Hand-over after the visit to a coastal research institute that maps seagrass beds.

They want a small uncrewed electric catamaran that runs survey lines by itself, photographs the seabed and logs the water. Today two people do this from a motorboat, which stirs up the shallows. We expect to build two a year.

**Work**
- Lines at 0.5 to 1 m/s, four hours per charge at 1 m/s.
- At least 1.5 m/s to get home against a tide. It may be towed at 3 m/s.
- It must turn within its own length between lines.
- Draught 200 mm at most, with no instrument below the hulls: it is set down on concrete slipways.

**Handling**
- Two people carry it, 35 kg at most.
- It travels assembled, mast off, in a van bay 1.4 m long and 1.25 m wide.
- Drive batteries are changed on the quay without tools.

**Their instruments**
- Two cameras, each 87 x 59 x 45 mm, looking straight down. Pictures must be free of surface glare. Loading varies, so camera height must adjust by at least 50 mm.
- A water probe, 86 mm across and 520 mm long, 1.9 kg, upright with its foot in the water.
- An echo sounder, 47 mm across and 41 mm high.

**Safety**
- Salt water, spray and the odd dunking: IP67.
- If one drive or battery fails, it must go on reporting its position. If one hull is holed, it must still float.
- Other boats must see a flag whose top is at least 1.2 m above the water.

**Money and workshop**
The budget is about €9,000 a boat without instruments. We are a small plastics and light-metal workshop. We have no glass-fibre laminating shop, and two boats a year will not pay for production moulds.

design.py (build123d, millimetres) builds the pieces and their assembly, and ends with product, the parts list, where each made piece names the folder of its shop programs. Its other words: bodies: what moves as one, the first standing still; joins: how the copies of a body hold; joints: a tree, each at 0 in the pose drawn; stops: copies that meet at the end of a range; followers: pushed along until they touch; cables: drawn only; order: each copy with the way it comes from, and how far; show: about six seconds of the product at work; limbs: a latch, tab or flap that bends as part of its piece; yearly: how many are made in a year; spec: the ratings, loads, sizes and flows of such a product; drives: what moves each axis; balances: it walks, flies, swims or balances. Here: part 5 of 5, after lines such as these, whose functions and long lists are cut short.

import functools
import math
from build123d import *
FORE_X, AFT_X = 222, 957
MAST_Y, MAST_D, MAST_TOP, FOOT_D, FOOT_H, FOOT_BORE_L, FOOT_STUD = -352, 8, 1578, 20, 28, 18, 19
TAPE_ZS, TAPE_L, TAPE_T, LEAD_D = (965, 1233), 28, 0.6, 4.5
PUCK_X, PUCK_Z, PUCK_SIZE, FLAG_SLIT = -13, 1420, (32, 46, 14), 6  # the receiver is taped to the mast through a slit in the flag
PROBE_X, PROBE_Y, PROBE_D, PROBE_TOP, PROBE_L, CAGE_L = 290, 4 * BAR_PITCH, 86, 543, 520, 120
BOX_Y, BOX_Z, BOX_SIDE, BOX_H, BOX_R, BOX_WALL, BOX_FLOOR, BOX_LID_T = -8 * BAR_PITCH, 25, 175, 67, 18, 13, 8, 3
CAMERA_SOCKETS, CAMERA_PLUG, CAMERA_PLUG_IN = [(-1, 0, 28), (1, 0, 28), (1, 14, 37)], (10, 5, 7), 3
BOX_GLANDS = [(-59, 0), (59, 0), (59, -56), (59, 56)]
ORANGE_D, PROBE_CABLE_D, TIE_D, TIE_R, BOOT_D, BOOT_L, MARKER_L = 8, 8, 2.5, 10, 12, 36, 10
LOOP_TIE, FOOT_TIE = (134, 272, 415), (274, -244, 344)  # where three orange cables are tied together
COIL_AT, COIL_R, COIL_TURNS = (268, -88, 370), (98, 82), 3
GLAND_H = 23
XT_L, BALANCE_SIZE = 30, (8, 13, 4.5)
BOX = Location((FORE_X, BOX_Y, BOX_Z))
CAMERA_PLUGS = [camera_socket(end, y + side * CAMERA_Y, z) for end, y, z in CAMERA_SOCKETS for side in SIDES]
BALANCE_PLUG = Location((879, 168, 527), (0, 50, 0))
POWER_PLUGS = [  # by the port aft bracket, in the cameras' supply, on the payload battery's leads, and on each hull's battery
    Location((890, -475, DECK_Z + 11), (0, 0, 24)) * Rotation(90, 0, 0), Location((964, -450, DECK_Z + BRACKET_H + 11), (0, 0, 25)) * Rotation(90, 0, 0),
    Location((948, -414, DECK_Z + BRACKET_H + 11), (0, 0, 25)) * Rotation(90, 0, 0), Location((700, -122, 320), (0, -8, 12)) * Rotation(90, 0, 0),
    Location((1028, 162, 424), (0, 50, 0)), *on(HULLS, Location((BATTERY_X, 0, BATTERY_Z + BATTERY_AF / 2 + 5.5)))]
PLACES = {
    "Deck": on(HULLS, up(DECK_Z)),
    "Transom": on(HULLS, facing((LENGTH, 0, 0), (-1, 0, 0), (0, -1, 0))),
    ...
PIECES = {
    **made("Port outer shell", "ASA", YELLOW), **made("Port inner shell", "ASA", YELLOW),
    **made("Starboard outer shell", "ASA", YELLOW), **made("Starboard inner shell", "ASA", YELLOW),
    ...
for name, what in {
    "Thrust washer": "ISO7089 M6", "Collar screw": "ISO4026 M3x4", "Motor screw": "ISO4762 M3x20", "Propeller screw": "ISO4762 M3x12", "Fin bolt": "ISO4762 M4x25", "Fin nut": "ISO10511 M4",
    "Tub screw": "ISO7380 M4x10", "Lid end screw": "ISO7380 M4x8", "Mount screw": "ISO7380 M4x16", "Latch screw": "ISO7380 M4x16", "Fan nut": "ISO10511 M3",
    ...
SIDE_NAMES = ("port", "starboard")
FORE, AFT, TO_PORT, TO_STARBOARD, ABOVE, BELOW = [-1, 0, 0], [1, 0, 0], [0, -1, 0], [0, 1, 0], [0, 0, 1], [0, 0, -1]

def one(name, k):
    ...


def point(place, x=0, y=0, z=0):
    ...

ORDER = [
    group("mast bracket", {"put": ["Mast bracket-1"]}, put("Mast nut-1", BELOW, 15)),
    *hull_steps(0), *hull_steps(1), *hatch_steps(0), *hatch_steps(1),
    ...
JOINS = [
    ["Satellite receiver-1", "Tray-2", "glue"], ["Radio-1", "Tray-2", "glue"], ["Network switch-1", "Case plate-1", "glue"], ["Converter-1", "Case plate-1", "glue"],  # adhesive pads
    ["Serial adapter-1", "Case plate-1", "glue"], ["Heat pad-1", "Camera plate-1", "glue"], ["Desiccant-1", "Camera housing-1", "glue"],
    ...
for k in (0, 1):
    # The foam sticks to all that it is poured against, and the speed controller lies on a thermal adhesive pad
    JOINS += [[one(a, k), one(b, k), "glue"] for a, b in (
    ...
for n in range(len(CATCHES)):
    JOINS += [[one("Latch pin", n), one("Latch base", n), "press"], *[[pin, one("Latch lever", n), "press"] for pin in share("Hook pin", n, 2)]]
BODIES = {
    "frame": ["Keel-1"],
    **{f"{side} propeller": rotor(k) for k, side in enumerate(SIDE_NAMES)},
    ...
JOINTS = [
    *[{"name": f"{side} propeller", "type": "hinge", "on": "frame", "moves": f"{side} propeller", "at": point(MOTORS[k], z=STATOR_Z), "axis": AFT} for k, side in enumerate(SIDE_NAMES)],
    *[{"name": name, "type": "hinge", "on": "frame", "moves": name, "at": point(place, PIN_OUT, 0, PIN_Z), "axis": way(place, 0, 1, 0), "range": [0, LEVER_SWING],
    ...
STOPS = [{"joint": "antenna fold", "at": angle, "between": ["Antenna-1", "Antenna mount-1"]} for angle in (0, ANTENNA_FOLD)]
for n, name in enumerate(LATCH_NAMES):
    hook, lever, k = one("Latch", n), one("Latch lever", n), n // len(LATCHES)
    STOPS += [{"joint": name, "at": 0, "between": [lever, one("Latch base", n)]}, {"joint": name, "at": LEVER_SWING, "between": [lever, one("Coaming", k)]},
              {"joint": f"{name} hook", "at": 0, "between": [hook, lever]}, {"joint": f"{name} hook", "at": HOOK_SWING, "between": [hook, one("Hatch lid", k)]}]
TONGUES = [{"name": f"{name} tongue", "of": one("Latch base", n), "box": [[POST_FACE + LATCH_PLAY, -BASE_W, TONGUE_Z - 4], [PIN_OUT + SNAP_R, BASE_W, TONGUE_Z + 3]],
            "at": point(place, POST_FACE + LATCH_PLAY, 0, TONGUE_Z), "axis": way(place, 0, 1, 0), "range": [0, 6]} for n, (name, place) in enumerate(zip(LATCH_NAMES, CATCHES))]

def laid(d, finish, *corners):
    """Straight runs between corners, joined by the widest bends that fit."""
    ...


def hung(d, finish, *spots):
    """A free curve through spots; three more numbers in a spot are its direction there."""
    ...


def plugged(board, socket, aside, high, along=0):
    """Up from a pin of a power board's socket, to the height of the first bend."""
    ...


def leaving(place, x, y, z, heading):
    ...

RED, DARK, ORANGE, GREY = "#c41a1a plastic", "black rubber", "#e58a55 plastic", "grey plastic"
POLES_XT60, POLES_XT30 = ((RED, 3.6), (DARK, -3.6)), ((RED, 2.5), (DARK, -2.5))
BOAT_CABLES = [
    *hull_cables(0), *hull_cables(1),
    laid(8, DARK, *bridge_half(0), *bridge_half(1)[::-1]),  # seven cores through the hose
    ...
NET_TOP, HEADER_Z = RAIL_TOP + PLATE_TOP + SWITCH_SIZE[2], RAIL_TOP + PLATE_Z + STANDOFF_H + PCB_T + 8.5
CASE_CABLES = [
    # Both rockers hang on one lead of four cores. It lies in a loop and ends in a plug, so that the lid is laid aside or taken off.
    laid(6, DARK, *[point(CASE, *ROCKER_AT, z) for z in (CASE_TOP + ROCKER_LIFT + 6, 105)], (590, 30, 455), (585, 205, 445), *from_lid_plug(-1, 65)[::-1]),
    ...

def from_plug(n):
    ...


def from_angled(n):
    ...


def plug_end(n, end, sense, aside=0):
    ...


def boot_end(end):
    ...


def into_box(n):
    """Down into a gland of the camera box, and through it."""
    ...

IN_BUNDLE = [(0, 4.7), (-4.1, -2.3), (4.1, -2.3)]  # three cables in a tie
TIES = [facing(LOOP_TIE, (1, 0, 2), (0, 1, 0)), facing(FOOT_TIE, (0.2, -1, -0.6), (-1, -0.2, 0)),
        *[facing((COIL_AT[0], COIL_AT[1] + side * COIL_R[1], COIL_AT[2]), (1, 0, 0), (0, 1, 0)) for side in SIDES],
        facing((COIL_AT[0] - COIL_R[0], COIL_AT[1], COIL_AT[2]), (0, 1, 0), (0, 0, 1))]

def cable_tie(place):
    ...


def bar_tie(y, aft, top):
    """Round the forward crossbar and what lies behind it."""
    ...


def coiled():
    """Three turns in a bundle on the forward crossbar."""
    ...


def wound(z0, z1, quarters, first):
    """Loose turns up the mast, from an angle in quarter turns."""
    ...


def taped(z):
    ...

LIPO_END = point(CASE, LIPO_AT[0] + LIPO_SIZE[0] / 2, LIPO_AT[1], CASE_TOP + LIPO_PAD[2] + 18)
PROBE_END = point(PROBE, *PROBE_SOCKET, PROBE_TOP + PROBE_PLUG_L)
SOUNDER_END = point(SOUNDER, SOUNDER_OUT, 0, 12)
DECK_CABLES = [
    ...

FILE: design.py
    hung(ORANGE_D, ORANGE, from_plug(1), (458, 60, 428), (492, -80, 426), (537, -200, 390), (548, -270, 335), (490, -280, 262), (385, -215, 222),
        (262, -128, 180), (*SOUNDER_END[:2], 115, *BELOW), (*SOUNDER_END, *BELOW)),
    hung(ORANGE_D, ORANGE, from_plug(2), (445, 112, 428), (416, 20, 462), (340, -100, 440), (297, -186, 396), (293, -212, 340), (284, -194, 284), *into_box(3)),
    hung(ORANGE_D, ORANGE, from_angled(1), (785, -88, 346), boot_end(1), plug_end(3, 1, -1)),
    hung(BOOT_D, DARK, plug_end(3, -1, -1), boot_end(-1)), hung(BOOT_D, DARK, boot_end(1), plug_end(3, 1, -1)),  # sleeves shrunk on beside that plug
    hung(ORANGE_D, ORANGE, from_angled(2), (941, 10, 378), (963, -130, 385), (986, -290, 381), (1004, -380, 380), (1003, -420, 375), plug_end(1, 1, -1)),
    hung(ORANGE_D, ORANGE, from_angled(3), (944, 45, 372), (951, 0, 368), (962, -130, 370), (977, -290, 371), (989, -360, 371), (984, -389, 371), plug_end(2, 1, -1)),
    *[hung(3.5, colour, plug_end(n, -1, -1, 2 * y), (*bend, 367 + 1.6 * y), leaving(POWER_PLUGS[0], XT_L / 2, 2 * y, aside, FORE))  # a Y lead joins both to the charging plug
      for n, bend, aside in ((1, (926, -463), 2), (2, (919, -444), -2)) for colour, y in POLES_XT30],
    hung(PROBE_CABLE_D, DARK, (*PROBE_END, *ABOVE), (*PROBE_END[:2], PROBE_END[2] + MARKER_L, *ABOVE), (323, 102, 675, 0.8, -0.6, 0), (382, 52, 626), (409, 16, 530), (384, 10, 442), (330, 2, 392),
        (COIL_AT[0], COIL_AT[1] + COIL_R[1], COIL_AT[2] + IN_BUNDLE[0][1], *FORE), *coiled()[:-1],
         (365, -140, 360), (437, -120, 345), (530, -100, 348), (595, -76, 354), (*from_angled(0)[:3], *[-v for v in from_angled(0)[3:]])),
    hung(PROBE_CABLE_D + 1.5, "white plastic", (*PROBE_END, *ABOVE), (*PROBE_END[:2], PROBE_END[2] + MARKER_L, *ABOVE)),  # its marker sleeve
    *[hung(d, colour, (LIPO_END[0], LIPO_END[1] + 20 + y, LIPO_END[2] + 4, *AFT), leaving(BALANCE_PLUG, -BALANCE_SIZE[0] / 2, y, 0, AFT))
      for d, colour, y in ((3, RED, 1), (1.5, DARK, -4))],  # the balance lead: the four cells' taps in one bundle, and the pack's minus
    *[hung(4, colour, (LIPO_END[0], LIPO_END[1] + 2 * y, LIPO_END[2], *AFT), (925, 144 + 2 * y, 513), (985, 154 + 2 * y, 472), plug_end(4, -1, 1, 2 * y)) for colour, y in POLES_XT30],
    hung(6, DARK, plug_end(4, 1, 1), (1040, 160, 386), (1012, 156, 374), (975, 152, 396), leaving(PLACES["Cable gland"][1], 0, 0, GLAND_H, BELOW),
        leaving(PLACES["Cable gland"][1], 0, 0, -14, BELOW), (861, 128, 404),
         (*plugged(2, "battery", 0, 0)[0], -0.1, -0.2, -1)),
    hung(LEAD_D, DARK, (690, 54.5, HEADER_Z, *ABOVE), (712, 44, 408), (760, 18, 400), (820, 26, 398), leaving(PLACES["Cable gland"][0], 0, 0, -14, ABOVE),
        leaving(PLACES["Cable gland"][0], 0, 0, GLAND_H, ABOVE), (975, 10, 398), (975, -40, 390), (948, -120, 396),
         (955, -270, 394), (967, -335, 405), *wound(446, 915, 21, 0), *taped(TAPE_ZS[0]), *wound(1030, 1170, 2, 3), *taped(TAPE_ZS[1]),
         (AFT_X - 10, MAST_Y - 9, 1320), (AFT_X + PUCK_X, MAST_Y - 11.5, PUCK_Z - PUCK_SIZE[1] / 2, *ABOVE)),
]


def to_camera(gland, plug, lane, high, turn, sag=0):
    """From a gland down to a height, along a lane of the side bay to its turn, and back lower down to a camera's plug."""
    x, y = BOX_GLANDS[gland]
    end, end_y, low = point(CAMERA_PLUGS[plug], z=CAMERA_PLUG[2])
    out = [(lane, y + math.copysign(22, turn), high)] if lane != x else []
    corners = [(x, y, BOX_H), (x, y, high), *out, (lane, turn, high), (lane, turn, low - sag), (lane, end_y, low), (end, end_y, low)]
    return laid(3, GREY, *[point(BOX, *corner) for corner in corners])


# Supply and trigger part under their glands, a lead to each camera; each has its own network cable.
# Each lead lies in a loop of 170 mm or more, so that the housing is let down 110 mm from its lid and is then unplugged.
BOX_CABLES = [to_camera(0, 0, -59, 47, 71, 6), to_camera(0, 1, -63, 47, -71), to_camera(1, 2, 59, 47, 71, 6), to_camera(1, 3, 63, 47, -71),
              to_camera(2, 4, 66.5, 56, 34), to_camera(3, 5, 71.5, 56, -45)]
BAR_TIES = [bar_tie(BOX_Y, FOOT_TIE[0] + 12, FOOT_TIE[2] + 16),
            hung(TIE_D, "white plastic", (204.5, -30, 335, 0, 1, 1), (204, -8, 360), (212, -14, 381), (232, -38, 376), (240, -50, 350), (240, -50, 326, *BELOW), (232, -50, 318, *FORE),
                 (213, -48, 318, -1, 0.2, 0), (204.5, -30, 335, 0, 1, 1))]  # the second lashes the coil down
CABLES = BOAT_CABLES + CASE_CABLES + DECK_CABLES + BOX_CABLES + [cable_tie(place) for place in TIES] + BAR_TIES


product = {
    "name": "BRIGANTINE autonomous survey catamaran",
    "yearly": 2,
    "pieces": PIECES,
    "bodies": BODIES,
    "joins": JOINS,
    "joints": JOINTS,
    "stops": STOPS,
    "limbs": TONGUES,
    "followers": [{"joint": tongue["name"], "between": [tongue["name"], one("Latch lever", n)], "toward": -1} for n, tongue in enumerate(TONGUES)],
    # 470 rpm a volt is 0.0203 N m an ampere: 0.5 N m at 25 A, 0.6 at the controller's 30 A. At 0.5 N m a propeller pushes 49 N
    # at 2700 rpm with the boat held, and drives it at about 2 m/s. The controller holds the phase current to 30 A, so a propeller turns
    # 2960 rpm at most with the boat held, and reaches 3500 only under way.
    "drives": [{"joint": f"{side} propeller", "by": [one("Stator", k), one("Magnet ring", k)], "rated": 0.5, "peak": 0.6, "speed": 21000, "brake": False}
               for k, side in enumerate(SIDE_NAMES)],
    # It floats 156 deep, a degree by the stern. At the survey's 1 m/s the water's velocity head is 51, and the cameras' window lies 120 under it, or 60 at its highest setting.
    "balances": True,
    # Rail: source, volts, amperes
    #   Port and starboard battery: 14.8 V, 18 Ah, 30 A each; by an XT90 plug and leads of 4 mm2 to each hull's power board. They are never in parallel.
    #   Drive, one a hull: 14.8 V, 30 A, from that hull's battery alone, behind its 30 A fuse and relay; XT60 to the speed controller.
    #   Bus: 14.8 V, 1.1 A, on the starboard board. Each battery feeds it from ahead of its main fuse, by a 3 A fuse and a Schottky diode, the port one
    #   through the hose (XT30 from its feed out to the starboard feed in, 1.5 mm2). The fuller battery carries it, and either does alone.
    #   Navigation: 5 V, 2 A, from the bus by the switch's first pole, a 2 A fuse and the starboard converter, for computer, autopilot, receiver, radio and fan (1.8 A).
    #   Run line: 14.8 V, 0.3 A, from the bus by the second pole and a 1 A fuse, to the starboard relay's coil and on through the hose. Its plug on the
    #   port board bridges the run and standby pins, for that relay's coil and for the converter of the port fan and current amplifier.
    #   Payload: 14.8 V, 6 Ah, 1.3 A, from the battery on the case, by XT90 to the third board. Its relay feeds the 12 V converter (2 A, for cameras
    #   and probe); the board's own converter (5 V, 2 A) feeds the logging computer and the network switch.
    #   Empty sockets: feed in on the port board, feed out on the starboard one, and feed in, fan and sense on the third.
    # Batteries: each hull's board measures volts (0.18 V a volt, behind the relay, so that a blown main fuse shows) and current (0.05 V an ampere) for
    # the autopilot, the port one through the hose. No motor's current runs in the hose's ground. The autopilot reports the charge used, and turns for
    # home when either battery reaches 75% or 13.6 V. If one drive fails, the boat goes on reporting its position.
    # Motors: each has a sensorless 30 A controller and a cable of 3 x 2.5 mm2 through a plug and the conduit. No brakes, no encoders.
    # Controllers: pulses from the autopilot; the port lead runs through the hose.
    # Stop: the rotary switch is drawn at run. One step back, at standby, both relays drop and the propellers are dead while navigation goes on; then off.
    # Payload switch: one rocker joins the third board's bus to its run and standby pins, the other joins its feed out to the two aft orange leads.
    # These are in parallel, for charging the payload battery at 2 A, and are dead while that rocker is off.
    # Satellite antenna: coaxial to the receiver, and serial on to the autopilot. Radio: network lead to the computer, coaxial to the antenna.
    # Cameras: two network cables, a trigger and a supply, all orange. The sounder (orange, TTL) and the probe (black, RS-232) report
    # to the logging computer through the USB serial adapter, and the mast's receiver (the thin lead) at its header.
    # Sounder and receiver take 5 V from it. It is read out and serviced by Wi-Fi.
    # A lead with several cores, or a pair to a small load, is drawn as one cable, and the white rings are cable ties
    "cables": CABLES,
    "order": ORDER,
    "show": [
        {"move": {"port propeller": 1440, "starboard propeller": -1440}, "seconds": 2, "steady": True},
        {"move": {"port propeller": 2160, "starboard propeller": -720}, "seconds": 1.5, "steady": True},
        {"move": {"port propeller": 3240, "starboard propeller": -1800}, "seconds": 1.5, "steady": True},
        {"move": {"port propeller": 2520, "starboard propeller": -1080}, "seconds": 1, "steady": True},
    ],
    "spec": {
        "grams": 24000,
        "volts": 14.8, "run_hours": 4,
        "ip": 67,  # of hulls, case and camera box; the XT90 plugs on deck are open
        "loads": [  # thrust at 30 A, and the water's drag at 3 m/s
            *[{"on": one("Fairing", k), "newtons": 60, "way": FORE} for k in (0, 1)],
            {"on": "Probe-1", "newtons": 60, "way": AFT, "at": [PROBE_X - PROBE_D / 2, PROBE_Y, 95]},
            {"on": "Camera housing-1", "newtons": 60, "way": AFT, "at": [FORE_X - BOX_SIDE / 2, BOX_Y, BOX_Z + BOX_H / 2]},
        ],
    },
}
